**Who and why**
- For children of eight and up who want one toy to be two: a radio-controlled off-road car that stands up into a robot, with its own handset.
- Sold as a gift. It is a cheap product, and cost matters a great deal.

**What it must do**
- Change from car to robot and back at the press of a button, in 3 s or less.
- Drive and turn on the spot in both forms, at 0.8 m/s or more.
- Hold the robot pose with no power.
- Not fall over when a child drives the standing robot off at full command.
- Survive a child who blocks a moving part during the change, or forces the robot down by hand.
- Run 35 minutes on a charge, from a 3.7 V supply, and recharge within 2 hours.
- Work at 10 m from the handset.

**Size and mass**
- Car: at most 300 x 160 x 125 mm.
- Robot: 220 to 280 mm high, at most 250 wide and 220 deep.
- Handset: at most 125 x 105 x 55 mm, for a child's hands.
- Car and handset together: at most 850 g without the handset's cells.

**Must fit**
- A USB-C charging plug with a body of 12.35 x 6.5 mm.
- AA cells in the handset, 14.5 x 50.5 mm at most.

**Where it is used**
- Dry indoor floors, with dust and hair.
- EN 71 and EN IEC 62115. Battery covers open only with a tool, and their fixings stay on the cover or the body.

**Making it**
- 50,000 toys a year.
- The maker is a plastic-toy factory. Final assembly is by hand, with screwdrivers, glue and small presses.
- Moving side cores make a mould dearer, so each needs a reason.

## Design

**What stays on the floor**

The brief wants the toy to drive in both forms, and that settles the layout. I could stand the whole car on its tail: at about 270 mm long it would make a robot of the right height. But the wheels would leave the floor, and the motor would have to raise everything. Instead the rear body stays down as the robot's legs and keeps the drive. The front half rises, and the roof with it.

The front wheels go up with the front half, so they can't steer. Each rear wheel therefore gets its own motor, and a caster under the rear body carries the front. Driven opposite ways, the wheels spin the toy on the spot. The front tyres hang 3 mm clear of the floor in car form, so they never drag sideways. On hard floors that is fine. On thick carpet the caster fork, which clears the floor by only 1.8 mm, would drag; that stays open until the fork is raised or the buyer, still to be asked, excludes such carpet.

**Standing up with one motor**

The torso is a link that turns 120 degrees at a knee, at x -54, z 76, and carries the car's nose 99.7 mm away as the chest. Two rods keep the chest level. At both ends of the swing the rods still act 10 mm or so from the line between knee and neck, so they never come into line and lose control.

I estimate chest and arms at 191 g and the torso at 61 g. With the link level that asks 0.191 x 9.81 x 0.0997 + 0.061 x 9.81 x 0.05 = 0.22 N m, and the roof adds a few hundredths. The lift is rated at 0.3 N m, with a current limit at 0.4.

A size 130 motor gets there through a worm on 32 teeth and three spur stages, 32 x 4 x 3.6 x 2.33 = 1,075:1. At 50 degrees a second the change takes 2.4 s. Spur gears alone would waste less, but with the power off a push could turn them back and fold the robot. The worm's lead angle is atan(0.5/6) = 4.8 degrees, low enough for friction to hold the pose.

A child will force it, so the worm wheel drives through spring-loaded face teeth. They slip at about 0.45 N m at the knee when the motor drives and 0.6 when a hand does. At 0.6 the knee gear's teeth carry 0.6 / 0.0112 = 54 N over 6.9 mm, about 40 MPa in the pinion, which acetal stands for an occasional slip.

Arms, head and roof could each have a motor, but every one adds about 17 g, a driver and a lead. I link them all to the knee. A crank pin on the torso moves a slider 17 mm in the chest, and the slider swings the arms out and tips up the head, which pushes open a flap in the hood. Two more rods raise the roof 85 degrees about a hinge at the rear, where it becomes the robot's back.

Each arm is a front fender with its door, wheel and fist, 135 mm long. On one hinge at its rear end it would point straight out, and the pair would pass 250 mm before the body is counted. Two parallel links of about 40 mm carry it out and forward instead, and it turns only 3.5 degrees.

The price of the slider is its force in a jam. Near the ends it moves 4.7 mm per radian, so the clutch lets 0.45 / 0.0047, just under 100 N, through, and 0.6 / 0.0047 = 128 N when a child forces an arm. The 2 mm crank pin, held by ears at y 4 to 8 each side of the fork, then bends at some 340 MPa. That relies on the strength of drawn wire, so the order must state a yield point above it, and I want it tested with a door held shut.

**Keeping the robot upright**

I estimate the standing toy at 660 g, with its centre of mass 25 mm ahead of the rear axle and 97 mm up. It rears when the tyres push with 0.66 x 9.81 x 25/97 = 1.67 N, which is 0.020 N m a wheel at 24.5 mm radius. The driver chips limit each wheel to 0.016 N m, and the controller ramps the wheels up and lets them coast before it reverses them.

If a hand tips the robot back, the trough in the battery door, which I need for the cell's plug anyway, meets the floor at about 14 degrees. The robot would fall at atan(25/72.5) = 19.

The wheel gears are 3 x 3 x 3.33 = 30:1. At 350 rpm the tyres run at 0.9 m/s.

**Shells, gears, rods and pins**

At 50,000 a year nearly everything is injection moulded. Body pieces are ABS with walls of 1.5 to 2 mm and 0.8 degrees of draft, so that each leaves its mould along one main direction. I spend side cores where they earn it: on the roof's windows and on the torso's knee hubs. Small pin and screw holes that lie across the pull need a core pin or a drilling jig. Red and silver pieces are separate mouldings, each with one colour of paint.

Gears, slider, arm links and caster are acetal, which runs on steel pins with a little grease. The levelling rods have only a slot of 1.8 mm in the chest. Stamped from steel, 1.5 x 4 mm and 100 long, one buckles at pi² x 200,000 x 1.125 / 100² = 222 N. In acetal of the same section it would buckle at 3 N, and a forced arm puts about 30 N on each. The pressed pins are headed or cut from wire, and knurled to grip one piece. The tyres are TPE, stretched 2.4 % over the rims; the tread's grooves are steps, so that they need no split mould.

Motors, screws, plain dowel pins, switches, cells, speaker and lamps are bought.

**Supply and leads**

A 3.7 V, 0.35 Ah lithium cell stands on edge behind a screwed door. It lasts 35 minutes at a mean of 0.6 A, with no reserve. Driving takes 0.53 A with lamps and radio, and steady sound 0.2 more, which leaves 29 minutes. It charges in place at 0.26 A: 81 minutes at full current, plus the tail of the charge. The opening in the tailgate is 13 x 7.5 mm, which passes the plug. Two leaf switches on the knee gear's cam tell the controller where the lift ends; I leave out an encoder.

The headlamps' lead hangs in a slack loop at knee and neck, clipped on each side. Unlike leads have unlike plugs, except that the three motors share one. Swapped motors run the wrong axis, which the final test must catch.

The handset holds two AA cells. Each stick presses one of two switches, so control is on or off.

**Putting it together**

The chassis takes speaker, switch and wheel drives, then cover and board. The lift gearbox is filled on the bench and screwed on top. Levelling rods, feet, caster and torso follow, and the knee shaft is pressed in with the gear's timing mark in line. Then come shins, tailgate, roof, side panels and rear wheels, and last the finished chest, the arms and the cell. The pressed pins make the chest hard to take off again. I accept that: the owner only needs the battery covers, whose screws are held by washers.

**Against the brief**

- Car size: met, 267 x 144 x 113 mm, with mirrors and spare wheel cover.
- Robot size: met, 251 high to the open flap, about 221 wide over the mirrors and 199 deep.
- Handset size: met, 109 x 94 x 47 mm with tilted sticks and screw heads.
- Mass: 755 g estimated, to be weighed.
- Change in 3 s: 2.4 s by design, to be tested on a low cell.
- Speed of 0.8 m/s: 0.9 by design, to be tested. Turning on the spot: to be tested, above all as a car, when the caster carries more of the weight.
- Pose held without power: to be tested, with vibration.
- No fall at full command: a margin of 1.25 on estimated masses, to be tested.
- Blocked or forced: the clutch protects the gears; the crank pin is the weak spot, to be tested.
- 35 minutes: missed with steady sound; the cell and its bay must grow, or the speaker draw less.
- Charging within 2 hours: 39 minutes are left for the tail, to be tested.
- Range of 10 m: to be tested.
- USB-C plug: met, 13 x 7.5 mm for 12.35 x 6.5.
- AA cells: met in length, 53.4 mm for 50.5 and the spring. Across, 14.6 mm for 14.5 leaves only 0.1 for moulding tolerance, so the hatch's ribs must be lowered.
- Dust and hair: the gears are cased; the caster's roller is open and needs a trial with hair, and a guard if it jams.
- Toy standards: covers and captive screws are designed in; the rest is to be tested.
- Cost: not costed; moulds, parts, paint and assembly must be priced before release.

design.py (build123d, millimetres) builds the pieces and their assembly, and ends with product, the parts list, where each made piece names the folder of its shop programs. Its other words: bodies: what moves as one, the first standing still; joins: how the copies of a body hold; joints: a tree, each at 0 in the pose drawn; stops: copies that meet at the end of a range; loops: pins that close a linkage; couples: gears, screws, belts and cables; followers: pushed along until they touch; rolls: how it runs on the floor; springs: their two ends; cables: drawn only; order: each copy with the way it comes from, and how far; show: about six seconds of the product at work; along: threaded on before the wire is fixed; beside: lies by the product; bends: pressed aside as the other moves; yearly: how many are made in a year; spec: the ratings, loads, sizes and flows of such a product; drives: what moves each axis. Part 1 of 4:

FILE: design.py
"""Radio-controlled off-road car that stands up into a robot, with its handset.

x runs to the rear from the rear axle, y to the robot's right, z up. Base and torso are drawn standing;
chest, arms and roof are drawn in car form and placed by the linkage. Handed pieces are drawn for the right side.
"""
import functools
import math
from collections import namedtuple

from build123d import *


# Mouldings
WALL, THIN, DRAFT = 2, 1.5, 0.8
PILOT, GRIP, CLEAR, BOSS = 1.8, 4.5, 2.5, 5  # for thread-forming screws of 2.3
PIN, PIN_PRESS, PIN_FREE = 2, 1.97, 2.2
POST, POST_PRESS, POST_FREE = 3, 2.96, 3.2
PIN_HEAD, POST_DEEP = 0.9, 5.3
ROLLER_PIN, CRANK_PIN_LONG, HEAD_PIN, FLAP_PIN, NECK_PIN, SHOULDER_PIN = 10, 16, 20, 38, 24, 18  # lengths
GEAR_BORE, TAB = PIN + 0.15, 1.4
SHAFT_SEAT, SHAFT_PRESS = 6, 0.04
PEG, PEG_HOLE, PLAY = 2, 2.1, 0.15
KEEPER_D, KEEPER_THICK, KEEPER_ROOM = 4.8, 0.5, 3  # the washers that keep the battery covers' screws captive, and the depth of their recesses

# Headed pins are pressed in up to their shoulders, which set the side play of the links
Pin = namedtuple("Pin", "head shoulder reach shank grip")  # diameters of head, shoulder and shank; reach and grip are the lengths of the last two
PIVOT_PIN, ROD_PIN, CLEVIS_PIN = Pin(4.6, POST, 2.95, PIN, 3.5), Pin(4.6, POST, 1.8, PIN, 6), Pin(4.6, POST, 0, POST, 8.5)
LINK_PIN, CASTER_PIN = Pin(6.4, 4, 5.2, POST, POST_DEEP), Pin(6.4, 4, 9, POST, 4)

# Wheels and caster
TYRE_R, TYRE_W, RIM_R, SEAT_R, WHEEL_Y = 24.5, 18, 14, 17, 58
AXLE_Z = TYRE_R
TYRE_STRETCH = 0.4  # the tyre is stretched by 2.4 % over the rim's seat
FRONT_LIFT = 3  # the car rides on its caster; the front tyres, which don't steer, hang so far above the floor
FRONT_AXLE, FRONT_BEARING = (-156.5, TYRE_R + FRONT_LIFT), (35.1, 46)
CASTER_X, CASTER_TRAIL, ROLLER_D = -94.5, 7.5, 9.5
FORK_TOP, BRACKET_TOP = 10.2, 27
CASTER_PIN_Z = FORK_TOP + CASTER_PIN.reach

# Body
SIDE_Y, FLARE_Y, SILL_Z, SHIN_Y = 52, 58.5, 27.5, 25.85
FLOOR_Z, UNDER_FLANGE, COVER_Z, BOARD_Z, DECK_Z, TAIL_X = 15, 22.7, 37.5, 41, 51.5, 37.5
COVER_SCREWS = [(-45, 0), (-19, 29), (-19, -29), (7, 20), (7, -20)]
CASE_SCREWS = [(-47, 13.5), (-21, 13.5), (-47, -17), (-21, -17)]
BOARD_SCREWS, BOARD_THICK = [(-4.5, 26), (-4.5, -6.5), (31, 13)], 1.6  # two in the drive cover, one in the chassis
COVER_REST, BAY_REST = (8, -27), (23.5, -23)  # under the board
BOARD_OUTLINE = (-9, 34.8, -30, 30)
PLUGS = {"cell": (28.5, -30, -90), "power switch": (18.5, -30, -90), "right motor": (-9, 17.5, 180), "left motor": (-9, -16, 180), "lift motor": (7, 30, 90), "speaker": (15.5, 30, 90),
         "lamps": (-9, -24.5, 180), "end switches": (7.5, -30, -90)}  # x, y and bearing of each mouth
XH_PITCH, PH_PITCH, PICO_PITCH = 2.5, 2, 1.25  # of the plugs: JST XH, JST PH and Molex PicoBlade
CHARGE_Y, CHARGE_PORT = 24, (13, 7.5)  # the USB-C socket, and its opening in the tailgate, which takes a plug's body of 12.35 x 6.5
AERIAL_PAD, MOTOR_LEAD_Y = (25, 8), 41.5
PANEL_SCREWS, GATE_SCREW = [(-66, 47), (34.6, 47)], (32.3, 40.5)
GATE_Y, GATE_RELIEF, GATE_RELIEF_Z = 44.2, 1, 60  # the tailgate is so much narrower where the roof's cheeks swing past it
TIE_SCREW, GATE_RIB_X = (38.5, 60), 26  # the side panels' tops are screwed to the tailgate, whose rib reaches so far between the roof's cheeks
ARCH_SCREWS, BUMPER_SCREW, SPARE_AT = [(-31, 58), (31.5, 54)], (25, 33), (0, 62)
FOOT_SCREW, FOOT_PEG_X, BAR_SCREW, SHIN_SCREW = (-67.3, 27.5), -74, (-74.6, 10), (-67.5, 8.5)
SWITCH_AT, SWITCH_EARS, SWITCH_Z, SPEAKER_AT, DOOR_SCREW = (-56.5, 0), 9.5, 22.5, (24, 24.3), (30, 3.5)
CELL, CELL_PAD = (7, 37, 20), (2, 28, 14)  # a 702035 with its protection board, standing on edge, and its foam pad
CELL_BAY, CELL_BAY_TOP = (14.5, 23.4, -34.3, 4.7), 36  # the cell may swell by 15 %
PLUG_BAY, CELL_PLUG, TROUGH_Z, DOOR_SLIDE = (24.9, 35.3, -34.5, -0.8), (30.1, -15.5), 9.5, 1.8

# Wheel drives: module, and teeth of pinion, wheel and axle gear
DRIVE_MODULE, DRIVE_PINION, DRIVE_WHEEL, DRIVE_AXLE = 0.5, 12, 36, 40
DRIVE_STEP = DRIVE_MODULE * (DRIVE_PINION + DRIVE_WHEEL) / 2
IDLER_2_X = -DRIVE_MODULE * (DRIVE_PINION + DRIVE_AXLE) / 2
IDLER_1_X, MOTOR_X, MOTOR_Y = IDLER_2_X - DRIVE_STEP, IDLER_2_X - 2 * DRIVE_STEP, 13.5
IDLER_1_Y, IDLER_2_Y, AXLE_SPAN, AXLE_JOURNAL = 5.5, 2.3, (7.5, 40), 5.4
MOTOR_D, MOTOR_FLATS, MOTOR_BODY, MOTOR_BOSS, MOTOR_SHAFT, MOTOR_TAG = 20.1, 15.1, 25, 6.1, 2, 6  # size 130

# Linkage: (x, z) of lateral pins, (x, y) of upright ones
KNEE, LIFT = (-54, 76), 120
NECK, PITCH = (-147.5, 41.5), -2.5  # the chest's pivot on the torso
LEVEL_TOP, LEVEL_FOOT_Z, LEVEL_Y = (-134.5, 57), 91.5, 13.2
LEVEL_THICK, LEVEL_WIDE, ROD_EYE, ROD_BORE, FOOT_BOSS, CLEVIS_Y = 1.5, 4, 6.4, POST + 0.1, 5.4, (10.7, 19.2)
ROOF_HINGE, ROOF_TURN, HUMP_R, ROOF_PEG = (25.5, 71.5), 85, 22.5, 4
ROOF_CRANK, ROOF_PIN_Z, ROOF_ROD_Y, ROD_THICK = (-35, 125), 96, 19.8, 2.5
STROKE, SLIDER_PIN_X, FORK_Y = 17, -164.5, 3.6  # of the slider in the chest
RAIL_Y, RAIL_TOP = (2.6, 4.4), 68  # the slider's two rails, which run under ribs of the hood
HEAD_HINGE, HEAD_TURN, HEAD_CAM = (-130, 72), 120, 37
FLAP_HINGE, FLAP_TURN, FLAP_NOSE, FLAP_RAMP = (-90, 78), 81, 1.5, 18
FLAP_UNDER, FLAP_TOP = 79.1, 80.9
FLAP_BUTT, FLAP_STOP_Y, FLAP_OVER = 2.5, 12.9, 4  # its corners end so far ahead of the pin, and butt on the stops so many degrees beyond the head's reach
ELBOW_REAR, SHOULDER_REAR, ELBOW_FRONT = (-116, 24), (-156, 24), (-131, 32)
ARM_SWING, ARM_YAW = 95, 3.5
ARM_TAIL_D, ARM_TAIL_WIDE, WING_TIP, WING_ROOT = 3.2, 5.8, 20, 6.5  # the rear link's tail with its pin, and the slider's wing that drives it
SHELF_Z, LINK_Z, LINK_HIGH, SLIDER_TOP = 61, 61.15, 5, 63.55
LINK_BEAM, LINK_HUB, SHOULDER_SEAT = (4, 6.2), (6.4, 9.85), 4  # width and height of the links' beams and hubs; depth of the pins' seats

# Torsion springs: wire, mean diameter, whole turns, length of the legs, and how far each is wound when the car is shut
Torsion = namedtuple("Torsion", "wire mean turns legs wound")
FLAP_SPRING, FLAP_SPRING_Y, FLAP_SPRING_LEAN = Torsion(0.3, 2.7, 8, (7.5, 3), 30), -9.75, 37  # 0.6 N mm shut and 2.2 open; the flap's weight asks 0.4
ARM_SPRING, ARM_SPRING_Z, SPRING_PEG, SPRING_PEG_R = Torsion(0.4, 7.6, 4, (10, 10), 70), 67.6, 2.4, 9.5  # 3 N mm shut and 7 out

# Lift gearing, from the knee back to the motor: module, wheel, pinion, bearing of the next shaft
LIFT_STAGES = [(0.8, 28, 12, -42), (0.6, 36, 10, -65), (0.5, 40, 10, -10)]
WORM_MODULE, WORM_WHEEL, WORM_D, WORM_LONG, WORM_FROM = 0.5, 32, 6, 12, 2
CASE_Y, CASE_LEFT, CASE_RIGHT, CASE_WALL, CASE_FOOT_Z = -1.5, -12.5, 8.7, 1.7, 44
LIFT_MOTOR_X, KNEE_HEX, KNEE_SPAN, END_SWITCHES = -14, 5, 20.4, (264, 25)
KNEE_HEAD, KNEE_CHAMFER, HEEL_Y, HEEL_WIDE = 7.6, 1, (10.5, 12.9), 6
HEEL_ROOT, HEEL_TAPER = 10.4, 16  # the heel's width at the knee, and the length over which it narrows
END_SWITCH = (13.5, 19.5, -1.6, 1.6)  # its body, along and across a radius from the knee
LEAD_Y, LEAD_SLIT, CASE_CLIP, TORSO_CLIPS, CHEST_CLIP = -16.4, 1, (-27, 66), (87.5, 110, 160.4), (-161, 53)  # the headlamps' lead and its clips
CAM_R, CAM_PUSH = 9, 0.9  # at each end of the lift the cam pushes a switch's blade so far; 0.25 closes it
TORSO_PLATE_X = -48  # the back of the torso's front plate, which meets the lift case when the robot stands
CASE_JOIN = [(-51, 48.7), (-23, 69.5), (19.5, 61.5)]

# Torso, chest, arms and roof
FRAME_Y, THIGH_SCREW, BELLY_SCREW = (17, 19.5), (28, 88), (10.7, 160)
HEADLAMP, INDICATOR, FOG_LAMP, SLOT_PITCH = (30, 67), (33, 55.5), (50, 37.5), 6.5
GRILLE_BACK, HEADLAMP_X, INDICATOR_X, FOG_LAMP_X = -186.1, -188.4, -191.6, -198.3
HOOD_SCREWS, NOSE_SCREW, GUARD_SCREW = [(-180, 15), (-141, 14)], (-182, 9.3), (-198.5, 29)
HEAD_SCREW, FIST_SCREW, CUFF_SCREW, FENDER_SCREWS = (-124, 88.5), (-168.5, 46.5), (-157, 49), [(-184.3, 37.3), (-118, 27)]
WELL_Y, MIRROR_AT, HINGES_AT, BADGE_AT, HANDLE_AT = 36, (-95, 71.5), [(-97, 65), (-98, 47)], (-109.5, 65), (-50, 67.5)
ROOF_Z, ROOF_TOP, ROOF_Y, SEAT_Y, ROOF_SCREWS = 80.5, 113, 49.5, 22.6, [(-42, 29), (-14, 29)]
SCREEN_FOOT_Y, SCREEN_FOOT_Z = 40, 82.5  # behind the shell's rail the windscreen ends here, clear of rods and hip guards

# Handset: x across, z up, its face on y = 0
HANDSET_AT, HANDSET_TURN = (-163, 149, 0), -35
HANDSET_SEAM, HANDSET_BACK, HANDSET_BOARD_Y = 12, 31, 19
STICK, STICK_Y, STICK_WING, STICK_TILT, KEY_TRAVEL = (30.3, 52), 5, 8, 8, 0.25
BUTTON_PLAY, BUTTON_STROKE, KEY_TURNS = 0.3, 0.45, (90, 90, 0, 0, 90, 90)
BUTTON, LAMP, DIALS = (34, 26.5), (0, 45.5), [(44, 38), (19.5, 8.75)]
BEZEL_PEG, TRIM_PEG, PLATE_PEG = (23, 59.5), (17.7, 25.7), (12, 72)
HANDSET_SCREWS, HANDSET_BOARD_SCREW, HATCH_SCREW = [(42, 78), (39, 15.7)], (12, 64), (32.3, 19)
HANDSET_PADS = {"plus": (-34, 36), "minus": (-38, 36), "anode": (LAMP[0] - 1.27, LAMP[1]), "cathode": (LAMP[0] + 1.27, LAMP[1]), "aerial": (0, 73)}
AA_Z, AA_Y, AA_BAY = (15.2, 30.2), 21.8, (-27.5, 27.5, 7.7, 37.7)  # for two AA cells

# The handset's tactile switches, 6 x 6 x 5 for surface mounting
TACT_SWITCH_W = 6  # body, both ways
TACT_SWITCH_H = 5  # height of the button's top over the board
TACT_SWITCH_HB = 3.5  # height of the body over the board
TACT_SWITCH_BUTTON = 3.5  # button diameter
TACT_SWITCH_RIM = 5  # height of the button's round part; below H if a square head for a cap stands on it
TACT_SWITCH_SQ = 0.0  # side of the square head, 0 if none
TACT_SWITCH_PX = 8  # terminals apart along x, middle of hole or pad
TACT_SWITCH_PY = 4.5  # terminals apart along y
TACT_SWITCH_LEG = 0.7  # terminal width
TACT_SWITCH_PIN = 0  # terminal length below the board's top, 0 for surface mount
TACT_SWITCH_SPAN = 9  # width over the terminals


def polar(centre, radius, angle):
    return centre[0] + radius * math.cos(math.radians(angle)), centre[1] + radius * math.sin(math.radians(angle))


def bearing(start, end):
    return math.degrees(math.atan2(end[1] - start[1], end[0] - start[0]))


def swung(point, centre, angle):
    """A point turned clockwise about a centre."""
    return polar(centre, math.dist(point, centre), bearing(centre, point) - angle)


def root(error, low, high):
    """Where error changes its sign between low and high."""
    for _ in range(50):
        middle = (low + high) / 2
        low, high = (middle, high) if error(middle) * error(low) > 0 else (low, middle)
    return middle


def on_chest(point):
    """Where a point of the chest stands when the robot is up."""
    x, z = swung(point, NECK, PITCH)
    return x + NECK_UP[0] - NECK[0], z + NECK_UP[1] - NECK[1]


def on_arm(point):
    """Where a point of the right arm stands on the chest when the arm is out."""
    x, y = swung(point, ELBOW_REAR, ARM_YAW)
    return x + ELBOW_OUT[0] - ELBOW_REAR[0], y + ELBOW_OUT[1] - ELBOW_REAR[1]


# Each rod is as long in car form as in robot form, which places its other pin.
NECK_UP = swung(NECK, KNEE, LIFT)
ELBOW_OUT = swung(ELBOW_REAR, SHOULDER_REAR, -ARM_SWING)
LEVEL_FOOT = root(lambda x: math.dist((x, LEVEL_FOOT_Z), LEVEL_TOP) - math.dist((x, LEVEL_FOOT_Z), on_chest(LEVEL_TOP)), -60, -20), LEVEL_FOOT_Z
ROOF_PIN = root(lambda x: math.dist((x, ROOF_PIN_Z), swung(ROOF_CRANK, KNEE, -LIFT)) - math.dist(swung((x, ROOF_PIN_Z), ROOF_HINGE, ROOF_TURN), ROOF_CRANK), -60, -20), ROOF_PIN_Z
ROOF_PIN_UP = swung(ROOF_PIN, ROOF_HINGE, ROOF_TURN)
SHOULDER_FRONT = root(lambda x: ELBOW_FRONT[0] - x - math.dist((x, ELBOW_FRONT[1]), on_arm(ELBOW_FRONT)), -190, -150), ELBOW_FRONT[1]
CRANK_R, HEAD_TAIL_R, ARM_TAIL_R = (STROKE / 2 / math.sin(math.radians(turn / 2)) for turn in (LIFT - PITCH, HEAD_TURN, ARM_SWING))
CRANK_PIN = on_chest(polar(NECK, CRANK_R, 90 - (LIFT - PITCH) / 2))
HEAD_TAIL = polar(HEAD_HINGE, HEAD_TAIL_R, HEAD_TURN / 2 - 90)
ARM_TAIL = polar(SHOULDER_REAR, ARM_TAIL_R, -90 - ARM_SWING / 2)
LIFT_SHAFTS = [KNEE]
for module, wheel, pinion, way in LIFT_STAGES:
    LIFT_SHAFTS.append(polar(LIFT_SHAFTS[-1], module * (wheel + pinion) / 2, way))
WORM_Z = LIFT_SHAFTS[-1][1] + (WORM_MODULE * WORM_WHEEL + WORM_D) / 2
# The torso's heel meets the boss of the right levelling rod when the car is shut.
HEEL_R = math.dist(KNEE, LEVEL_FOOT)
HEEL = polar(KNEE, HEEL_R, bearing(KNEE, LEVEL_FOOT) - math.degrees(math.asin((HEEL_WIDE + FOOT_BOSS) / 2 / HEEL_R)) - LIFT)


# ---------------------------------------------------------------- Sketches and drafted features
# An outline is a Disc or a list of corners (u, v) or (u, v, radius), drawn in one of three views.
SIDES = (1, -1)  # right, left
SIDE, PLAN, FRONT = "y", "z", "x"  # (x, z) along y; (x, y) along z; (y, z) along x
Disc = namedtuple("Disc", "u v d")


def disc(at, d):
    return Disc(at[0], at[1], d)


def rect(u0, u1, v0, v1, r=0):
    return [(u0, v0, r), (u1, v0, r), (u1, v1, r), (u0, v1, r)]


def tile(at, wide, high, r=0, angle=0):
    """A rectangle about its centre."""
    return [(*swung((at[0] + u, at[1] + v), at, -angle), r) for u, v, _ in rect(-wide / 2, wide / 2, -high / 2, high / 2)]


def bar(start, end, wide):
    """A round-ended bar over two centres."""
    return tile(((start[0] + end[0]) / 2, (start[1] + end[1]) / 2), math.dist(start, end) + wide, wide, 0.47 * wide, bearing(start, end))


def hexagon(at, flats):
    return [polar(at, flats / math.sqrt(3), 60 * k) for k in range(6)]


def flipped(outline, axis=0):
    if isinstance(outline, Disc):
        return outline._replace(**{"uv"[axis]: -outline[axis]})
    return [tuple(-c if k == axis else c for k, c in enumerate(corner)) for corner in reversed(outline)]


def whole(half, axis=0):
    """A symmetric outline from its half; axis is the coordinate that changes its sign."""
    return list(half) + [corner for corner in flipped(half, axis) if corner[axis]]


def pair(outline, axis=0):
    return outline, flipped(outline, axis)


def twins(points, axis=1):
    return [tuple(c * (sign if k == axis else 1) for k, c in enumerate(point)) for point in points for sign in (1, -1)]


def shifted(outline, du, dv=0):
    return [(u + du, v + dv, *r) for u, v, *r in outline]


def corners(outline):
    """Each corner with the directions of the edges before and after it, and its radius."""
    points = [Vector(*corner[:2]) for corner in outline]
    for k, (point, corner) in enumerate(zip(points, outline)):
        yield point, (point - points[k - 1]).normalized(), (points[(k + 1) % len(points)] - point).normalized(), corner[2] if len(corner) > 2 else 0


def inset(outline, by):
    if isinstance(outline, Disc):
        return outline._replace(d=outline.d - 2 * by)
    hand = math.copysign(1, sum(a[0] * b[1] - a[1] * b[0] for a, b in zip(outline, outline[1:] + outline[:1])))
    moved = []
    for point, before, after, r in corners(outline):
        point += Vector(0, 0, hand).cross(before + after) * by / (1 + before.dot(after))
        moved.append((point.X, point.Y, r and max(r - by * math.copysign(1, hand * before.cross(after).Z), 0.15)))
    return moved


def spot(view, u, v, level):
    return Vector({SIDE: (u, level, v), PLAN: (u, v, level), FRONT: (level, u, v)}[view])


def sketch(view, outline, level):
    """The outline as a closed wire of lines and arcs at that level."""
    if isinstance(outline, Disc):
        return Wire.make_circle(outline.d / 2, Plane(spot(view, outline.u, outline.v, level), z_dir=spot(view, 0, 0, 1)))
    runs = []
    for k, (point, before, after, r) in enumerate(corners(outline)):
        half = math.acos(max(-1, min(1, before.dot(after)))) / 2
        room = 0.49 * min(math.dist(outline[k][:2], outline[j % len(outline)][:2]) for j in (k - 1, k + 1))
        reach = min(r * math.tan(half), room)
        run = [point - before * reach, point + (after - before).normalized() * reach * math.tan(half / 2), point + after * reach] if r else [point]
        runs.append([spot(view, p.X, p.Y, level) for p in run])
    edges = []
    for run, following in zip(runs, runs[1:] + runs[:1]):
        edges += [Edge.make_three_point_arc(*run)] if len(run) == 3 else []
        edges.append(Edge.make_line(run[-1], following[0]))
    return Wire(edges)


def blend(view, *sections, smooth=False):
    """A loft through (level, outline) sections."""
    return Solid.make_loft([sketch(view, outline, level) for level, outline in sections], ruled=not smooth)


def prism(view, outline, start, end, by=None):
    """An extrusion from level start to level end, drawn in there by the draft or by a given amount."""
    by = abs(end - start) * math.tan(math.radians(DRAFT)) if by is None else by
    if by == 0:
        return Solid.extrude(Face(sketch(view, outline, start)), spot(view, 0, 0, end - start))
    if isinstance(outline, Disc):
        return Solid.make_cone(outline.d / 2, outline.d / 2 - by, abs(end - start), Plane(spot(view, outline.u, outline.v, start), z_dir=spot(view, 0, 0, end - start)))
    return blend(view, (start, outline), (end, inset(outline, by)))


def crown(view, outline, start, end, edge):
    """A drafted extrusion whose far edge is rounded off over edge."""
    way, lean = math.copysign(1, end - start), (abs(end - start) - edge) * math.tan(math.radians(DRAFT))
    steps = [(edge, 0), (0.3 * edge, 0.3 * edge), (0, edge)]
    return blend(view, (start, outline), *((end - way * back, inset(outline, lean + by)) for back, by in steps))


def through(view, outline, half=120):
    """A profile that runs right across a piece."""
    return prism(view, outline, -2 * half, 2 * half, 0)


def fin(view, profile, low, high, pull, start, end):
    """A plate with that profile between the levels low and high, drafted along the pull from start to end."""
    across = {SIDE: "xz", PLAN: "xy", FRONT: "yz"}[pull].index(view)
    strip = rect(-300, 300, low, high) if across else rect(low, high, -300, 300)
    return through(view, profile) & prism(pull, strip, start, end, abs(end - start) * math.tan(math.radians(0.6)))


def ridge(view, profile, low, high, pull, parting):
    """A fin that is drafted both ways from the parting."""
    return fin(view, profile, low, high, pull, parting, parting - 25) + fin(view, profile, low, high, pull, parting, parting + 25)


def pad(view, start, end, *outlines, by=None):
    add([prism(view, outline, start, end, by) for outline in outlines])


def pocket(view, start, end, *outlines, by=None):
    add([prism(view, outline, start, end, by) for outline in outlines], mode=Mode.SUBTRACT)


def holes(view, start, end, d, *points):
    pocket(view, start, end, *(disc(point, d) for point in points), by=0)


def pilots(view, top, bottom, *points):
    """Holes for thread-forming screws; the deep ones are drafted."""
    deep = abs(bottom - top)
    if deep > GRIP:
        pocket(view, top, bottom, *(disc(point, PILOT + 0.06) for point in points), by=0.011 * deep)
    else:
        holes(view, top, bottom, PILOT, *points)


def bosses(view, foot, top, *points, floor=0.5):
    """Screw bosses, cored down to just above their feet."""
    pad(view, foot, top, *(disc(point, BOSS + abs(top - foot) * 0.02) for point in points))
    pilots(view, top, foot + math.copysign(floor, top - foot), *points)


def cut(*solids):
    add(list(solids), mode=Mode.SUBTRACT)


def left_hand(piece, about=Plane.XZ):
    with BuildPart() as left:
        add(mirror(piece, about, mode=Mode.PRIVATE))
    return left.part


def turned(profile):
    """A solid of revolution about z from corners (r, z) or (r, z, radius)."""
    return Solid.revolve(Face(sketch(SIDE, profile, 0)), 360, Axis.Z)


def lateral(at, y, side=1, turn=0):
    """At (x, z) and y, with a piece's z toward that side and its x at the bearing turn."""
    return Pos(at[0], y, at[1]) * Rot(-90 * side, 0, 0) * Rot(0, 0, -side * turn)


def upright(at, z, way=1, turn=0):
    return Pos(*at, z) * Rot(90 - 90 * way, 0, 0) * Rot(0, 0, turn)


def lengthwise(at, x, way=1):
    return Pos(x, *at) * Rot(0, 90 * way, 0)


def teeth(module, count, low, high, backlash=0.15):
    """A spur gear about z with 20 degree involute flanks and a tooth on +x; backlash in modules."""
    pitch = module * count / 2
    base, tip, foot = pitch * math.cos(math.radians(20)), pitch + 0.95 * module, pitch - 1.25 * module
    involute = lambda r: math.tan(math.acos(base / r)) - math.acos(base / r)
    half = lambda r: math.degrees((math.pi - backlash) / 2 / count + involute(pitch) - involute(r))
    start, edges = max(base, foot), []
    flank = [(r, half(r)) for r in (start, (start + tip) / 2, tip)]
    for k in range(count):
        at = lambda r, angle: Vector(*polar((0, 0), r, 360 * k / count + angle), low)
        edges += [Edge.make_three_point_arc(*(at(r, side * angle) for r, angle in flank)) for side in (-1, 1)]
        edges.append(Edge.make_line(at(tip, -half(tip)), at(tip, half(tip))))
        edges.append(Edge.make_line(at(foot, half(start)), at(foot, 360 / count - half(start))))
        edges += [Edge.make_line(at(foot, side * half(start)), at(start, side * half(start))) for side in (-1, 1) if start > foot]
    return Solid.extrude(Face(Wire(edges)), (0, 0, high - low))


ORIGIN = (0, 0)


# ---------------------------------------------------------------- Base
def drive_room(start, end):
    """Ribs of the wheel drives, from a floor or ceiling to the axle's level."""
    back = MOTOR_Y + MOTOR_BODY
    spacers = [tile((x, 0), 4.2, 2 * y - 0.2) for x, y in ((IDLER_1_X, IDLER_1_Y), (IDLER_2_X, IDLER_2_Y))]
    sided = [rect(-49, 11.5, 11.9, MOTOR_Y), rect(IDLER_2_X - 2.1, IDLER_2_X + 2.1, IDLER_2_Y + 6.1, 12.5), *(rect(-49, MOTOR_X + 12, y, y + 1.5) for y in (20, 30)), rect(MOTOR_X - 5, MOTOR_X + 5, back, back + 1.6)]
    pad(PLAN, start, end, rect(-49, 11.5, -1, 1), tile(ORIGIN, 9, 4.5), *spacers, *(outline for rib in sided for outline in pair(rib, 1)))


def motor_can(view, at, start, end, lying):
    """The room of a 130 motor's can; lying: its flats face up and down."""
    flats = tile(at, *((30, MOTOR_FLATS + 0.04) if lying else (MOTOR_FLATS + 0.04, 30)))
    return prism(view, disc(at, MOTOR_D + 0.04), start, end, 0) & prism(view, flats, start, end, 0)


def drive_seats():
    """Seats of motors, pins and axles, half in the chassis and half in its cover."""
    seats = [(MOTOR_X, MOTOR_BOSS + 0.1, 11, 41), (0, AXLE_JOURNAL + PLAY, 11, 15), (0, 6.6, 33, 39)]
    cut(*(motor_can(SIDE, (MOTOR_X, AXLE_Z), side * 18, side * 34, True) for side in SIDES), *(prism(SIDE, disc((x, AXLE_Z), d), side * start, side * end, 0) for x, d, start, end in seats for side in SIDES))
    holes(SIDE, -13.05, 13.05, PIN + 0.02, (IDLER_1_X, AXLE_Z), (IDLER_2_X, AXLE_Z))
    holes(SIDE, -3, 3, AXLE_JOURNAL + PLAY, (0, AXLE_Z))


def make_chassis():
    tub = whole([(-64, 45, 4), (-28, 45), (-25, 39), (-25, 37), (TAIL_X, 37)], 1)
    flange = whole([(-99.5, 4, 3), (-88, 6), (-77.5, 6), (-77.5, 50), (-44, 50), (-29, 46), (-29, 20), (29, 20), (29, 50), (TAIL_X, 50)], 1)
    gear_well = rect(-36.5, 12.8, -13.8, 13.8, 2)
    with BuildPart() as chassis:
        pad(PLAN, AXLE_Z, FLOOR_Z, tub)
        pad(PLAN, AXLE_Z, UNDER_FLANGE, flange, by=0)
        pad(PLAN, FLOOR_Z + 1, FLOOR_Z - 3.4, gear_well)
        pocket(PLAN, AXLE_Z, FLOOR_Z + 1.8, inset(tub, 1.7))
        pocket(PLAN, FLOOR_Z + 2, FLOOR_Z - 1.6, inset(gear_well, 1.7))
        pad(PLAN, FLOOR_Z + 1, AXLE_Z, rect(-50, -48.2, -44, 44))
        pad(PLAN, FLOOR_Z + 1, AXLE_Z, rect(11, 13.2, -36, 36))
        drive_room(FLOOR_Z - 2, AXLE_Z)
        cut(prism(PLAN, rect(-60, 30, -50, 50), FLOOR_Z - 3, FLOOR_Z, 0) - prism(PLAN, gear_well, FLOOR_Z + 1, FLOOR_Z - 3.4))
        drive_seats()
        bosses(PLAN, FLOOR_Z + 1.5, COVER_Z - 1.8, *COVER_SCREWS)
        # bays of the cell and its plug, open below, with a lip for the door's tongue and a window that the lead's plug passes
        x0, x1, y0, y1 = PLUG_BAY
        door_screw = bar(DOOR_SCREW, (DOOR_SCREW[0], DOOR_SCREW[1] + DOOR_SLIDE), KEEPER_D + 0.6)
        pad(PLAN, FLOOR_Z + 1, CELL_BAY_TOP + THIN, inset(rect(*CELL_BAY), -1.6))
        pad(PLAN, FLOOR_Z + 1, 26.5, rect(x0 - 1, x1 + 1.6, y0 - 1.6, y1 + 1.6))
        pad(PLAN, FLOOR_Z + 1, FLOOR_Z + KEEPER_ROOM + THIN, rect(x0 - 1, x1 + 1.2, y1, DOOR_SCREW[1] + 7.5))
        pad(PLAN, FLOOR_Z + 1, 24.2, disc(DOOR_SCREW, BOSS + 1))
        pad(PLAN, CELL_BAY_TOP + 1, BOARD_Z, tile(BAY_REST, 1.5, 8))
        pad(PLAN, FLOOR_Z + 1, BOARD_Z, disc(BOARD_SCREWS[2], BOSS + 0.8))
        pocket(PLAN, FLOOR_Z, BOARD_Z - 8.5, disc(BOARD_SCREWS[2], 3))
        pilots(PLAN, BOARD_Z, BOARD_Z - 7, BOARD_SCREWS[2])
        pocket(PLAN, FLOOR_Z, CELL_BAY_TOP, rect(*CELL_BAY))
        pocket(PLAN, FLOOR_Z, 23, rect(CELL_BAY[1] - 1, x0 + 1, y0 + 2.6, y0 + 7))
        pocket(PLAN, FLOOR_Z, 25, rect(x0, x1, y0 + 2, y1))
        pocket(PLAN, 27, FLOOR_Z + 1.6, rect(x0 + 0.8, x1 - 0.6, y0 - 0.1, y0 + 7))
        pocket(PLAN, FLOOR_Z, FLOOR_Z + KEEPER_ROOM, door_screw)
        holes(PLAN, FLOOR_Z, 25, PILOT, DOOR_SCREW)
        # speaker seat and power switch
        pad(PLAN, FLOOR_Z + 1, FLOOR_Z + 4, disc(SPEAKER_AT, 22.6), by=0)
        holes(PLAN, FLOOR_Z + 2.4, FLOOR_Z + 5, 20.2, SPEAKER_AT)
        holes(PLAN, FLOOR_Z + 1.6, FLOOR_Z + 5, 17, SPEAKER_AT)
        holes(PLAN, FLOOR_Z, FLOOR_Z + 2, 3, SPEAKER_AT, *(polar(SPEAKER_AT, 5.8, 45 * k) for k in range(8)))
        bosses(PLAN, FLOOR_Z + 0.8, SWITCH_Z, *twins([(SWITCH_AT[0], SWITCH_EARS)]))
        pocket(PLAN, FLOOR_Z, FLOOR_Z + 2, tile(SWITCH_AT, 4, 8), by=0)
        # caster post on its bracket: a channel above the flange and three ribs below it
        pad(PLAN, AXLE_Z - 1, FORK_TOP + 0.05, disc((CASTER_X, 0), 9.6))
        pad(PLAN, AXLE_Z, BRACKET_TOP, whole([(-99.4, 3.9, 3), (-88, 5.9), (-71, 5.9)], 1))
        pocket(PLAN, BRACKET_TOP, AXLE_Z, rect(-89.3, -70, -4, 4))
        for y in (-3.7, 0, 3.7):
            foot = [(-91, 12), (-86, 12), (-85.7, 17.5)] if y == 0 else [(-93, 17.5)]
            add(fin(SIDE, [(foot[0][0], AXLE_Z - 1), *foot, (-80, 17.5), (-63.2, 15.5), (-63.2, AXLE_Z - 1)], y - 0.9, y + 0.9, PLAN, AXLE_Z - 1, 10))
        pocket(PLAN, BRACKET_TOP, CASTER_PIN_Z - PLAY, disc((CASTER_X, 0), CASTER_PIN.head + 0.5))
        pocket(PLAN, FORK_TOP, CASTER_PIN_Z, disc((CASTER_X, 0), CASTER_PIN.shoulder + 0.3), by=0.08)
        holes(PLAN, UNDER_FLANGE, AXLE_Z, CLEAR, *twins([*PANEL_SCREWS, GATE_SCREW, FOOT_SCREW, BAR_SCREW, SHIN_SCREW]))
        holes(PLAN, UNDER_FLANGE, AXLE_Z, POST_FREE, *twins([(FOOT_PEG_X, FOOT_SCREW[1])]))
    return chassis.part


def make_drive_cover():
    case = whole([(-50, 45, 2), (-28, 45), (-25, 39), (-25, 37), (12.7, 37, 2)], 1)
    with BuildPart() as cover:
        pad(PLAN, AXLE_Z, COVER_Z, case)
        pocket(PLAN, AXLE_Z, COVER_Z - 1.8, inset(case, 1.7))
        drive_room(COVER_Z - 1, AXLE_Z)
        drive_seats()
        pocket(PLAN, AXLE_Z, COVER_Z - 1.8, disc(COVER_SCREWS[0], 6))
        holes(PLAN, COVER_Z - 2, COVER_Z, CLEAR, *COVER_SCREWS)
        bosses(PLAN, COVER_Z - 0.5, CASE_FOOT_Z, *CASE_SCREWS)
        pad(PLAN, COVER_Z - 1, BOARD_Z, *(disc(at, BOSS) for at in BOARD_SCREWS[:2]), tile(COVER_REST, 5, 1.5))
        pilots(PLAN, BOARD_Z, COVER_Z - 2, *BOARD_SCREWS[:2])
        pocket(PLAN, AXLE_Z, AXLE_Z + 3, *pair(tile((-49.2, MOTOR_LEAD_Y), 3, 3), 1))  # open notches for the motors' leads
    return cover.part


def make_battery_door():
    x0, x1, y0, _ = PLUG_BAY
    outline = [(CELL_BAY[0] - 1, y0 - 1, 1), (x0 + 0.3, y0 - 1), (x0 + 0.3, y0 + 2.3), (x1 + 1.4, y0 + 2.3, 1), (x1 + 1.4, DOOR_SCREW[1] + 5.5, 1), (CELL_BAY[0] - 1, DOOR_SCREW[1] + 5.5, 1)]
    hook = [(y0 + y, FLOOR_Z + z) for y, z in ((2.2, -0.5), (2.2, 1.8), (0.6, 1.8), (0.6, 2.9), (3.5, 2.9), (3.55, -0.5))]
    trough = CELL_PLUG[0], CELL_PLUG[1] - DOOR_SLIDE / 2
    with BuildPart() as door:
        pad(PLAN, FLOOR_Z, FLOOR_Z - THIN, outline)
        pad(FRONT, x0 + 1.2, x1 - 1, hook, by=0)
        # The trough holds the cell's plug. If the robot is tipped back, it meets the floor at 14 degrees, 5 before the robot would fall.
        pad(PLAN, FLOOR_Z - 1, TROUGH_Z - THIN, tile(trough, 12, 28 + DOOR_SLIDE, 2))
        pocket(PLAN, FLOOR_Z, TROUGH_Z, tile(trough, 9, 25 + DOOR_SLIDE))
        holes(PLAN, FLOOR_Z - 2, FLOOR_Z, CLEAR, DOOR_SCREW)
    return door.part


REAR_FLARE = [(-46.5, SILL_Z), (-19.5, 59, 10), (21.5, 59, 8), (32, 39.3)]
REAR_WELL = [(-41.5, SILL_Z - 1), (-16.5, 54.8, 8), (19.5, 54.8, 5), (28.4, 38.3)]
QUARTER = [(7, 78.5, 0.8), (10.5, 86, 12), (18, 90.5, 12), (26.5, 91.5, 1), (28.7, 78.5, 3)]


@functools.cache
def make_side_panel_right():
    outline = [(-77, SILL_Z + 0.1), (-77, 46, 2), (-64.5, 76.3), (36.5, 76.3), (38.5, 66.5), (38.5, AXLE_Z), (31, AXLE_Z), (31, SILL_Z + 0.1)]
    inside = [(-75, 20), (-75, 45.6), (-60.5, 81), (45, 81), (45, 20)]
    with BuildPart() as panel:
        add(blend(SIDE, (45, outline), (SIDE_Y - 1, inset(outline, 0.1)), (SIDE_Y, inset(outline, 0.7))))
        pocket(SIDE, 44, SIDE_Y - WALL, inside)
        pad(SIDE, SIDE_Y - 1, SIDE_Y - WALL - 0.7, [(-76, 28.5), (-76, 45.7), (-63.9, 75), (-30, 75), (-30, 71), (-59.5, 71), (-70.5, 44.8), (-70.5, 28.5)], by=0)  # inner frame
        # shoulder strip and the hump round the roof's hinge
        pad(SIDE, 48.5, 50.5, [(-63.3, 74.8), (-61.5, 80, 1), (34.5, 80), (35.8, 74.8)], by=0)
        add(prism(SIDE, disc(ROOF_HINGE, 2 * HUMP_R), 48.5, 50.5, 0) & through(SIDE, [(0, 76), (0, 100), (32.5, 100), (35.3, 76)]))
        pocket(SIDE, SIDE_Y, 48, QUARTER)
        pocket(SIDE, 44, 53, [(-46.8, 20), *shifted(REAR_FLARE[:1], -0.3), *inset(REAR_FLARE, -0.15)[1:3], (32.3, 39.05), (32.3, 20)])
        # door seams, waist crease and the dish behind the handle
        pocket(SIDE, SIDE_Y + 0.1, SIDE_Y - 0.4, [(-73.5, 29), (-73.5, 45.5), (-61.3, 75), (-60.2, 75), (-72.5, 45.3), (-72.5, 29)], rect(-42, 33, 67, 68), rect(33.8, 34.8, 42, 75), by=0)
        pocket(SIDE, SIDE_Y + 0.1, SIDE_Y - 0.6, disc((HANDLE_AT[0] - 4, HANDLE_AT[1]), 8), by=0.7)
        pad(SIDE, 47, 51, rect(37, 41.5, 56, 66, 1))  # tail lamp
        for x, y in PANEL_SCREWS:
            pad(SIDE, SIDE_Y - 1.8, y - 2.5, rect(x - 2.2, x + 2.2, AXLE_Z - 0.04, 31.5))
        holes(PLAN, AXLE_Z - 1, 32, PILOT, *PANEL_SCREWS)
        y, z = TIE_SCREW
        pad(SIDE, SIDE_Y - 1.8, y - 2.5, rect(30, TAIL_X - WALL + 0.12, z - 2.3, z + 2.3))  # lies against the tailgate
        holes(FRONT, 29, TAIL_X, PILOT, TIE_SCREW)
        bosses(SIDE, SIDE_Y - 0.8, 45.5, *ARCH_SCREWS, floor=0.3)
        holes(SIDE, 49, 53, PEG_HOLE, (HANDLE_AT[0] + 5, HANDLE_AT[1]))
    return panel.part


@functools.cache
def make_rear_arch_right():
    flare = [(-47.2, 26.7), *REAR_FLARE[1:], (-20, 39.3), (-36, 26.7)]
    opening = [(REAR_WELL[0][0] - 5, 21), *REAR_WELL[1:], (28.4, 21)]
    with BuildPart() as arch:
        add(blend(SIDE, (45.5, flare), (48.2, flare), (54.5, inset(flare, 0.13)), (FLARE_Y, inset(flare, 0.6))))
        add(prism(SIDE, inset(REAR_WELL, -1.5), 45.5, 37.4) & prism(SIDE, rect(-45, 45, 39.4, 70), 45.5, 37))  # liner
        pad(SIDE, 45.5, 45.5 - TAB, bar(ARCH_SCREWS[0], (-24.8, 52.6), 6), bar(ARCH_SCREWS[1], (26.6, 51.3), 6), by=0)
        # running board with its kick plate
        pad(SIDE, 50.2, FLARE_Y, [(-77, 23), (-77, SILL_Z), (-47, SILL_Z), (-45.5, 28), (-40, 28), (-43.5, 23)])
        pad(SIDE, SIDE_Y + 0.1, FLARE_Y - 0.1, [(-60.5, SILL_Z - 1), (-56, 29.3), (-43.5, 29.3), (-45.5, SILL_Z - 1)])
        pocket(SIDE, 50, 56.7, rect(-75.3, -47, 20, 25.8))
        pocket(SIDE, FLARE_Y, 39, opening)
        holes(SIDE, 43, 46, CLEAR, *ARCH_SCREWS)
        # the plate behind the quarter light carries the roof's pivot
        pad(SIDE, 48.5, 47, [(2, 57.5), (5.3, 79), (9.5, 86.3), (17.5, 91.7), (27.5, 92.8), (28.8, 80), (28.8, 66), (17, 57.5)], by=0)
        pad(SIDE, 47.5, 43.8, disc(ROOF_HINGE, ROOF_PEG))
    return arch.part


def make_door_handle():
    with BuildPart() as handle:
        add(crown(SIDE, bar((-5.5, 0), (5, 0), 3.2), 0, 2.2, 0.8))
        add(crown(SIDE, disc((5, 0), 5.2), 0, 2.5, 0.7))
        pocket(SIDE, 2.5, 2, disc((5, 0), 2.4), by=0.3)
        pad(SIDE, 0, -1.8, disc((5, 0), PEG), by=0)
    return handle.part


def make_tailgate():
    outline = whole([(GATE_Y, AXLE_Z), (GATE_Y, GATE_RELIEF_Z - 3), (GATE_Y - GATE_RELIEF, GATE_RELIEF_Z), (GATE_Y - GATE_RELIEF, 79, 2), (38, 80), (37, 104, 4)])
    with BuildPart() as gate:
        pad(FRONT, TAIL_X, TAIL_X - WALL, outline, by=0)
        pocket(FRONT, TAIL_X, TAIL_X - 0.6, rect(-31, 31, 86, 100, 3))  # rear window
        pad(FRONT, TAIL_X - 1, 24, rect(-36.3, 36.3, DECK_Z - 1.2, DECK_Z + 1.2))  # deck over the board
        pad(FRONT, 24.5, -10, rect(-36.1, -13.5, DECK_Z - 1.05, DECK_Z + 1.05), rect(9.7, 36.1, DECK_Z - 1.05, DECK_Z + 1.05), by=0.36)
        pad(FRONT, TAIL_X - 1, GATE_RIB_X, tile((0, ROOF_HINGE[1]), 2 * (GATE_Y - GATE_RELIEF - 0.1), THIN + 0.2))  # keeps the roof's cheeks on their pegs
        x, y = GATE_SCREW
        pad(FRONT, TAIL_X - 1.5, x - 2.5, *pair(rect(y - 2.2, y + 2.2, AXLE_Z - 0.04, 31.5)))
        holes(PLAN, AXLE_Z - 1, 32, PILOT, *twins([GATE_SCREW]))
        pocket(FRONT, 35, 38, rect(-37, 37, AXLE_Z - 1, 26.7), by=0)
        pad(FRONT, TAIL_X - 1, 31, *pair(disc(BUMPER_SCREW, BOSS)))
        holes(FRONT, 30, 38, PILOT, *twins([BUMPER_SCREW], 0))
        holes(FRONT, 35, 38, CLEAR, SPARE_AT, *twins([TIE_SCREW], 0))
        pocket(FRONT, 38, 35, tile((CHARGE_Y, BOARD_Z + BOARD_THICK + 1.6), *CHARGE_PORT, 2), by=0)
    return gate.part


def make_rear_bumper():
    face = rect(-FLARE_Y, FLARE_Y, 26.5, 39, 1.5)
    with BuildPart() as bumper:
        add(crown(FRONT, face, 32.3, 43.5, 2.5))
        add(crown(FRONT, inset(face, 1.6), 32.3, 41.9, 1.5), mode=Mode.SUBTRACT)
        pocket(FRONT, 32, 38.7, rect(-SIDE_Y - 0.3, SIDE_Y + 0.3, 20, 45))
        pad(FRONT, 42.6, TAIL_X, *pair(disc(BUMPER_SCREW, 7.4)))
        pocket(FRONT, 44, TAIL_X + THIN, *pair(disc(BUMPER_SCREW, 4.9)))
        holes(FRONT, 37, 40, CLEAR, *twins([BUMPER_SCREW], 0))
    return bumper.part


def make_spare_cover():
    with BuildPart() as cover:
        add(turned([(0, 20), (13.5, 20), (14, 20.5), (21.7, 20.5, 4), (22, 0), (20, 0), (19.7, 18.4, 2.5), (0, 18.4)]).moved(lengthwise(SPARE_AT, TAIL_X)))
        bosses(FRONT, TAIL_X + 18.6, TAIL_X, SPARE_AT, floor=0)
    return cover.part


def sloped(outline, back, profile):
    """A block that stands out forward from the level back; its front follows the side profile."""
    return prism(FRONT, outline, back, min(p[0] for p in profile) - 1) & through(SIDE, [*profile, (back + 5, profile[-1][1]), (back + 5, profile[0][1])])


def sloped_room(outline, back, profile, wall=THIN):
    return sloped(inset(outline, wall), back, shifted(profile, 1.2 * wall, -0.3 * wall))


SHIN_BACK = -51
SHIN_BED = [(-72, 20), (-72, 43), (-64.5, 55), (-58, 66), (-52, 71)]  # the fairing's face under the shins


def make_shin_fairing():
    outer_rib = rect(30.5, 37, AXLE_Z, 57, 1), [(-73.5, 20), (-73.5, 42.7), (-70, 45), (-67, 52), (-58, 58)]
    inner_rib = rect(13.3, 21.2, AXLE_Z, 68, 1), [(-73.3, 20), (-73.3, 43), (-66, 51), (-61, 62), (-57, 63), (-54, 69)]
    bed = rect(19, 32.5, AXLE_Z, 67.5), SHIN_BED
    steps = rect(-15.5, 15.5, AXLE_Z, 48.3), [(-70, 20), (-70, 41.4), (-67, 41.6), (-65, 48.6)]
    blocks = [steps, *((outline, profile) for half, profile in (outer_rib, inner_rib, bed) for outline in pair(half))]
    with BuildPart() as fairing:
        add([sloped(outline, SHIN_BACK, profile) for outline, profile in blocks])
        add(crown(FRONT, rect(-13.5, 13.5, 30.5, 34.2, 0.8), -69, -78.5, 1) & through(PLAN, whole([(-80, 0, 40), (-76, 14), (-60, 14)], 1)))
        add([sloped(outline, -60, [(-67.8, 49), (-61.3, 63)]) for outline in pair(bar((17.2, 53.5), (17.2, 59.5), 5.6))])  # louvres
        cut(*(sloped_room(outline, SHIN_BACK, profile) for outline, profile in blocks), sloped(rect(-35.4, 35.4, 20, 46.5), SHIN_BACK, shifted(steps[1], 1.8, -0.5)))
        cut(*(prism(FRONT, outline, -68, -65.2 + 0.95 * k) for k in range(4) for outline in pair(rect(15.4, 19, 53 + 2 * k, 54.1 + 2 * k))))
        pocket(FRONT, -74, -72.9, *pair(rect(16.5, 18, 33, 42)), *pair(rect(33, 34.3, 26, 41)), by=0)
        pocket(FRONT, SHIN_BACK, -61.5, rect(-13.4, 13.4, 40, 50))  # room for the lift case
        pocket(FRONT, SHIN_BACK, -70.1, *pair(rect(21.5, 31.5, 20, 28)))
        pocket(FRONT, -66, -71, rect(-6.2, 6.2, 20, BRACKET_TOP + 0.2))  # passes over the caster's bracket
        x, y = SHIN_SCREW
        pad(FRONT, -69, x + 2.5, *pair(rect(y - 2.2, y + 2.2, AXLE_Z, 30)))
        holes(PLAN, AXLE_Z - 1, 30.4, PILOT, *twins([SHIN_SCREW]))
    return fairing.part


def shin_seat():
    return sloped(rect(-10, 10, 20, 80), -45, SHIN_BED)


def make_shin():
    """Black greave between the fairing's ribs; drawn about its middle, so that one serves both legs."""
    with BuildPart() as shin:
        add(sloped(rect(-4.45, 4.45, AXLE_Z + 0.2, 66, 0.6), -56, shifted(SHIN_BED[:4], -2.2, 0.3)))
        add(sloped(rect(-2, 2, 26, 43, 0.6), -73, [(-75.6, 25), (-75.6, 41), (-73.5, 44)]))
        pocket(FRONT, -76, -75.1, rect(-0.55, 0.55, 27.5, 40), by=0)
        cut(shin_seat())
    return shin.part

def make_knee_guard():
    rows = [(49.5, 0.9, -71), (54, 3, -72.5), (61, 4.4, -70.6), (68, 4.4, -64.5), (74.5, 2.6, -55)]  # z, half width, crest
    face = lambda half, crest: whole([(crest, 0.3 * half, 0.5), (crest + 0.55 * half, half), (-50, half + 0.3)], 1)
    back = [(-69.2, 45), *shifted(SHIN_BED[2:4], -2.2, 0.3), (-53, 72.8), (-53, 80), (-45, 80), (-45, 45)]
    body = blend(PLAN, *((z, face(half, crest)) for z, half, crest in rows))
    with BuildPart() as guard:
        add(body)
        cut(*(prism(FRONT, slash, -73, -68, 0.07) - body.moved(Pos(0.4, 0, 0)) for slash in pair([(1.3, 54.4), (2.7, 56.2), (2.7, 57.2), (1.3, 55.4)])))
        cut(through(SIDE, [(-72.2, 46.5), *back[1:]]))
        cut(sloped(whole([(1.2, 55), (2.6, 60), (2.6, 66)]), -50, [(-69.5, 54), (-67.6, 61), (-62.5, 67)]))
    return guard.part


def make_switch_cover():
    with BuildPart() as cover:
        pad(FRONT, -59.7, -61.2, whole([(13.35, 48.4), (13.35, 61.5, 1)]), by=0)
        add(sloped(rect(-6.8, 6.8, 48.6, 56, 0.6), -61, [(-63.6, 48), (-62.7, 54.5), (-61.3, 56.5)]))
        pad(FRONT, -61, -61.9, *(tile((1.9 * k, 59), 1, 3.4) for k in range(-4, 5)))
        pad(FRONT, -61, -63, *pair(disc((3.3, 55.2), 1.8)))  # studs
    return cover.part


def make_crossbar():
    plan = whole([(-84, 0, 45), (-80, 14.5), (-81, 18.5, 3), (-77.5, 23, 3), (-75.8, 23), (-75.8, 20.8), (-73.6, 20.8)], 1)
    with BuildPart() as crossbar:
        pad(PLAN, UNDER_FLANGE + 0.1, 30.3, plan)
        pocket(PLAN, 22.5, 28.8, whole([(-82.3, 0, 45), (-78.5, 14), (-79.3, 18.5, 2), (-77, 21.2), (-70, 21.2)], 1))
        pocket(PLAN, 22, AXLE_Z + 0.05, rect(-77.7, -70, -30, 30))
        pocket(PLAN, 22, BRACKET_TOP + 0.05, rect(-90, -70, -6.3, 6.3))
        pad(PLAN, 30.3, AXLE_Z, *(disc(at, BOSS) for at in twins([BAR_SCREW])))
        pilots(PLAN, AXLE_Z, 30.4, *twins([BAR_SCREW]))
    return crossbar.part


def make_foot():
    """Drawn about its middle line, the same for both legs."""
    sole, top = 8.3, UNDER_FLANGE
    heel = rect(-78.5, -64.3, -10.5, 10.5, 1), [(-80, top), (-60, top)]
    instep = rect(-94, -73.5, -10.2, 10.2, 1.5), [(-95, 16.5), (-92, 18), (-73, 18.5)]
    ridge = rect(-96, -74, -5.5, 5.5, 1), [(-97, 16), (-92, 19.6), (-86, 20), (-83, 22), (-73, 22.3)]
    toe = rect(-104.5, -92, -3.8, 3.8, 0.8), [(-105, 12), (-96, 18), (-91, 18.4)]
    side_toe = [(-100, 4.9, 0.6), (-92, 4.9), (-92, 9.9), (-99, 9.3, 0.6)], [(-101, 12), (-94, 15.8), (-91, 16)]
    blocks = [heel, instep, ridge, toe, side_toe, (flipped(side_toe[0], 1), side_toe[1])]
    block = lambda plan, roof: prism(PLAN, plan, sole, 25) & through(SIDE, [*roof, (roof[-1][0], 0), (roof[0][0], 0)])
    with BuildPart() as foot:
        add([block(plan, roof) for plan, roof in blocks])
        cut(*(block(inset(plan, THIN), shifted(roof, 0.3, -1.7)) for plan, roof in blocks))
        for x in (-87.5, -79):
            pocket(PLAN, 24, sole - 1, *pair(rect(x - 0.7, x + 0.7, 9.55, 12), 1))
        add([fin(SIDE, [(-86.3, sole), (-80.2, sole), (-80.35, 18, 2.8), (-86.15, 18, 2.8)], *sorted((side * 9.5, side * 10.9)), PLAN, sole, 20) for side in SIDES])  # ankle plates
        pad(PLAN, top - 1, top - 6.5, disc((FOOT_SCREW[0], 0), BOSS))
        holes(PLAN, top - 7, top, PILOT, (FOOT_SCREW[0], 0))
        pad(PLAN, top - 1, top + 1.6, disc((FOOT_PEG_X, 0), POST + 0.05))  # keeps it from turning
    return foot.part


def make_caster_fork():
    """About its swivel, with the roller trailing toward +x."""
    side = [(-4.8, 1.8, 2.5), (11.5, 1.8, 3), (11.5, 8.2, 3), (5, FORK_TOP), (-4.8, FORK_TOP, 1.5)]
    with BuildPart() as fork:
        add(through(SIDE, side) & prism(PLAN, rect(-4.6, 13, -4.6, 4.6, 2), 1, 11))
        pad(SIDE, -ROLLER_PIN / 2, ROLLER_PIN / 2, disc((CASTER_TRAIL, ROLLER_D / 2), 4.4), by=0)  # bosses of the pin
        pocket(PLAN, 0, 12, rect(2.2, 15, -2.7, 2.7))
        pocket(PLAN, 0, 6.2, rect(-2.8, 3, -2.65, 2.65))
        holes(PLAN, 5, 11, POST_PRESS, ORIGIN)
        holes(SIDE, -5, 5, PIN_PRESS, (CASTER_TRAIL, ROLLER_D / 2))
    return fork.part


def make_caster_roller():
    with BuildPart() as roller:
        add(turned([(PIN_FREE / 2, -2.3), (ROLLER_D / 2 - 0.3, -2.3, 1), (ROLLER_D / 2, 0), (ROLLER_D / 2 - 0.3, 2.3, 1), (PIN_FREE / 2, 2.3)]))
    return roller.part


# ---------------------------------------------------------------- Wheels: about z, the outer face on z = 0
def make_tyre():
    lugs, crest = 44, -TYRE_W / 2
    outer = [(RIM_R + 1.1, -0.4), (17.8, 0), (19.8, 0), (21.3, -0.3), (21.5, -0.7), (TYRE_R - 0.4, -1.1, 2.5), (TYRE_R - 0.33, 0.6 * crest), (TYRE_R - 0.05, 0.6 * crest - 0.2), (TYRE_R, crest)]  # the tread's two grooves are steps
    inner = [(r, -TYRE_W - z, *edge) for r, z, *edge in reversed(outer[1:-1])]
    bore = [(SEAT_R + 0.2 - TYRE_STRETCH, 0.3 - TYRE_W), (SEAT_R - TYRE_STRETCH, -5.3), (SEAT_R - TYRE_STRETCH, -3.3), (RIM_R + 1.1, -3.2)]
    with BuildPart() as tyre:
        add(turned(outer + inner + bore))
        for start, end, phase in ((0, 0.94 * crest, 0), (-TYRE_W, 1.06 * crest, 0.5)):
            angles = [360 * (k + phase) / lugs for k in range(lugs)]
            pocket(PLAN, start, end, *(tile(polar(ORIGIN, TYRE_R + 0.2, a), 2.2, 1.3, 0, a) for a in angles))
    return tyre.part


def shaft_socket(mouth, floor, size, shape=disc):
    """A press seat for a round or hexagon shaft, at the end of a drafted lead-in."""
    seat = floor + math.copysign(SHAFT_SEAT, mouth - floor)
    pocket(PLAN, seat, floor, shape(ORIGIN, size - SHAFT_PRESS), by=0)
    pocket(PLAN, mouth, seat, shape(ORIGIN, size + 0.1 + 0.02 * abs(mouth - seat)), by=0.05 + SHAFT_PRESS / 2 + 0.01 * abs(mouth - seat))


def rim_body():
    face = [(0, -1), (4.5, -1), (5.5, -1.6), (12.8, -0.9), (13.6, -0.2), (RIM_R + 1, -0.2, 0.4), (RIM_R + 1, -3.2)]
    barrel = [(SEAT_R, -3.3), (SEAT_R, -5.3), (SEAT_R + 0.2, 0.5 - TYRE_W), (SEAT_R - 1.2, 0.5 - TYRE_W), (SEAT_R - 1.5, -4.8), (13.4, -4.7), (13.2, -3.2), (0, -3.2)]
    spokes = [72 * k for k in range(5)]
    in_spoke = [(7.2, -1, 0.5), (11.6, -1.6, 0.6), (11.6, 1.6, 0.6), (7.2, 1, 0.5)]
    between = [(9.3, -1.7, 0.4), (12.3, -3.4, 0.4), (12.3, 3.4, 0.4), (9.3, 1.7, 0.4)]
    add(turned(face + barrel))
    pocket(PLAN, 0, -3.5, *([(*swung((u, v), ORIGIN, a + phase), r) for u, v, r in outline] for outline, phase in ((between, 36), (in_spoke, 0)) for a in spokes), by=0.15)
    pad(PLAN, -1.8, -0.5, *(disc(polar(ORIGIN, 5.6, a + 36), 1.6) for a in spokes))  # wheel nuts


def make_rear_rim():
    with BuildPart() as rim:
        rim_body()
        pad(PLAN, -3, 32.5 - WHEEL_Y, disc(ORIGIN, 6.7), by=0.27)
        shaft_socket(32 - WHEEL_Y, AXLE_SPAN[1] - WHEEL_Y, POST)
        pocket(PLAN, 0, AXLE_SPAN[1] + THIN - WHEEL_Y, disc(ORIGIN, 4))
    return rim.part


def make_front_rim():
    with BuildPart() as rim:
        rim_body()
        inner, outer = (y - WHEEL_Y for y in FRONT_BEARING)
        pad(PLAN, -3, outer + PLAY, disc(ORIGIN, 7.2))
        pad(PLAN, outer + 0.3, inner - PLAY, disc(ORIGIN, 5.2), by=0.1)
        pilots(PLAN, inner - PLAY, outer + 2, ORIGIN)
        pocket(PLAN, 0, outer + 1.7, disc(ORIGIN, 4))
    return rim.part


# ---------------------------------------------------------------- Gearing: about z
def make_drive_pinion():
    with BuildPart() as gear:
        add(teeth(DRIVE_MODULE, DRIVE_PINION, 0, 4.5))
        holes(PLAN, 0, 5, MOTOR_SHAFT - 0.06, ORIGIN)
    return gear.part


def make_drive_gear():
    with BuildPart() as gear:
        add([teeth(DRIVE_MODULE, DRIVE_PINION, 0, 3.6), teeth(DRIVE_MODULE, DRIVE_WHEEL, 3.6, 6)])
        holes(PLAN, 0, 6, GEAR_BORE, ORIGIN)
    return gear.part


def make_axle_gear():
    """Its levels are those of the right side; it runs in a seat on each side of its teeth."""
    with BuildPart() as gear:
        add(teeth(DRIVE_MODULE, DRIVE_AXLE, 2.4, 5.4))
        pad(PLAN, 2.5, PLAY, disc(ORIGIN, AXLE_JOURNAL), by=0)
        pad(PLAN, 5, 11.8, disc(ORIGIN, 6.6))
        pad(PLAN, 11.5, 14.5, disc(ORIGIN, AXLE_JOURNAL))
        shaft_socket(14.5, AXLE_SPAN[0], POST)
        pocket(PLAN, PLAY, AXLE_SPAN[0] - THIN, disc(ORIGIN, POST))
    return gear.part


def make_half_axle():  # knurled at both ends
    return dowel(POST, AXLE_SPAN[1] - AXLE_SPAN[0])


def knee_shaft_profile():
    corner = KNEE_HEX / math.sqrt(3) + 0.01
    return [(0, -KNEE_SPAN), (KNEE_HEX / 2 - 0.4, -KNEE_SPAN), (corner, KNEE_CHAMFER - KNEE_SPAN), (corner, KNEE_SPAN), (KNEE_HEAD / 2, KNEE_SPAN), (KNEE_HEAD / 2, KNEE_SPAN + PIN_HEAD), (0, KNEE_SPAN + PIN_HEAD)]


def make_knee_shaft():  # pressed in up to its head, with the torso on its stop and the knee gear's mark at the case's
    with BuildPart() as shaft:
        pad(PLAN, -KNEE_SPAN, KNEE_SPAN, hexagon(ORIGIN, KNEE_HEX), by=0)
        pad(PLAN, KNEE_SPAN, KNEE_SPAN + PIN_HEAD, disc(ORIGIN, KNEE_HEAD), by=0)
        add(turned(knee_shaft_profile()), mode=Mode.INTERSECT)
    return shaft.part


def make_knee_gear():
    """Drawn in its place in the standing robot, z along the car's y; its cam works the end switches."""
    module, count = LIFT_STAGES[0][:2]
    push = math.degrees(CAM_PUSH / CAM_R)
    lead, trail = -END_SWITCHES[1] + push, LIFT - END_SWITCHES[0] - push
    cam = [ORIGIN, *(polar(ORIGIN, CAM_R, lead + (trail - lead) * k / 6) for k in range(7))]
    with BuildPart() as gear:
        add(teeth(module, count, -10.5, -3.6))
        pocket(PLAN, -10.5, -5.8, disc(ORIGIN, 16.4))
        pad(PLAN, -5.5, CASE_LEFT - 0.3, disc(ORIGIN, 8.4))
        pad(PLAN, -3.8, HEEL_Y[0] - 0.2, disc(ORIGIN, 8.4), by=0.13)
        pad(PLAN, -3.7, -1.9, cam, by=0)
        shaft_socket(HEEL_Y[0] - 0.2, CASE_LEFT - 0.3, KNEE_HEX, hexagon)
        pocket(PLAN, CASE_LEFT - 0.3, CASE_LEFT + 0.3, tile((0, 3.9), 1, 1.4), by=0)  # timing mark
    return gear.part


def make_third_gear():
    with BuildPart() as gear:
        add([teeth(LIFT_STAGES[0][0], LIFT_STAGES[0][2], -10.6, -3), teeth(*LIFT_STAGES[1][:2], -3, 2.9)])
        pocket(PLAN, 2.9, -0.3, disc(ORIGIN, 16.4))
        pad(PLAN, -0.5, 6.8, disc(ORIGIN, 4.6))
        holes(PLAN, -11, 7, GEAR_BORE, ORIGIN)
    return gear.part
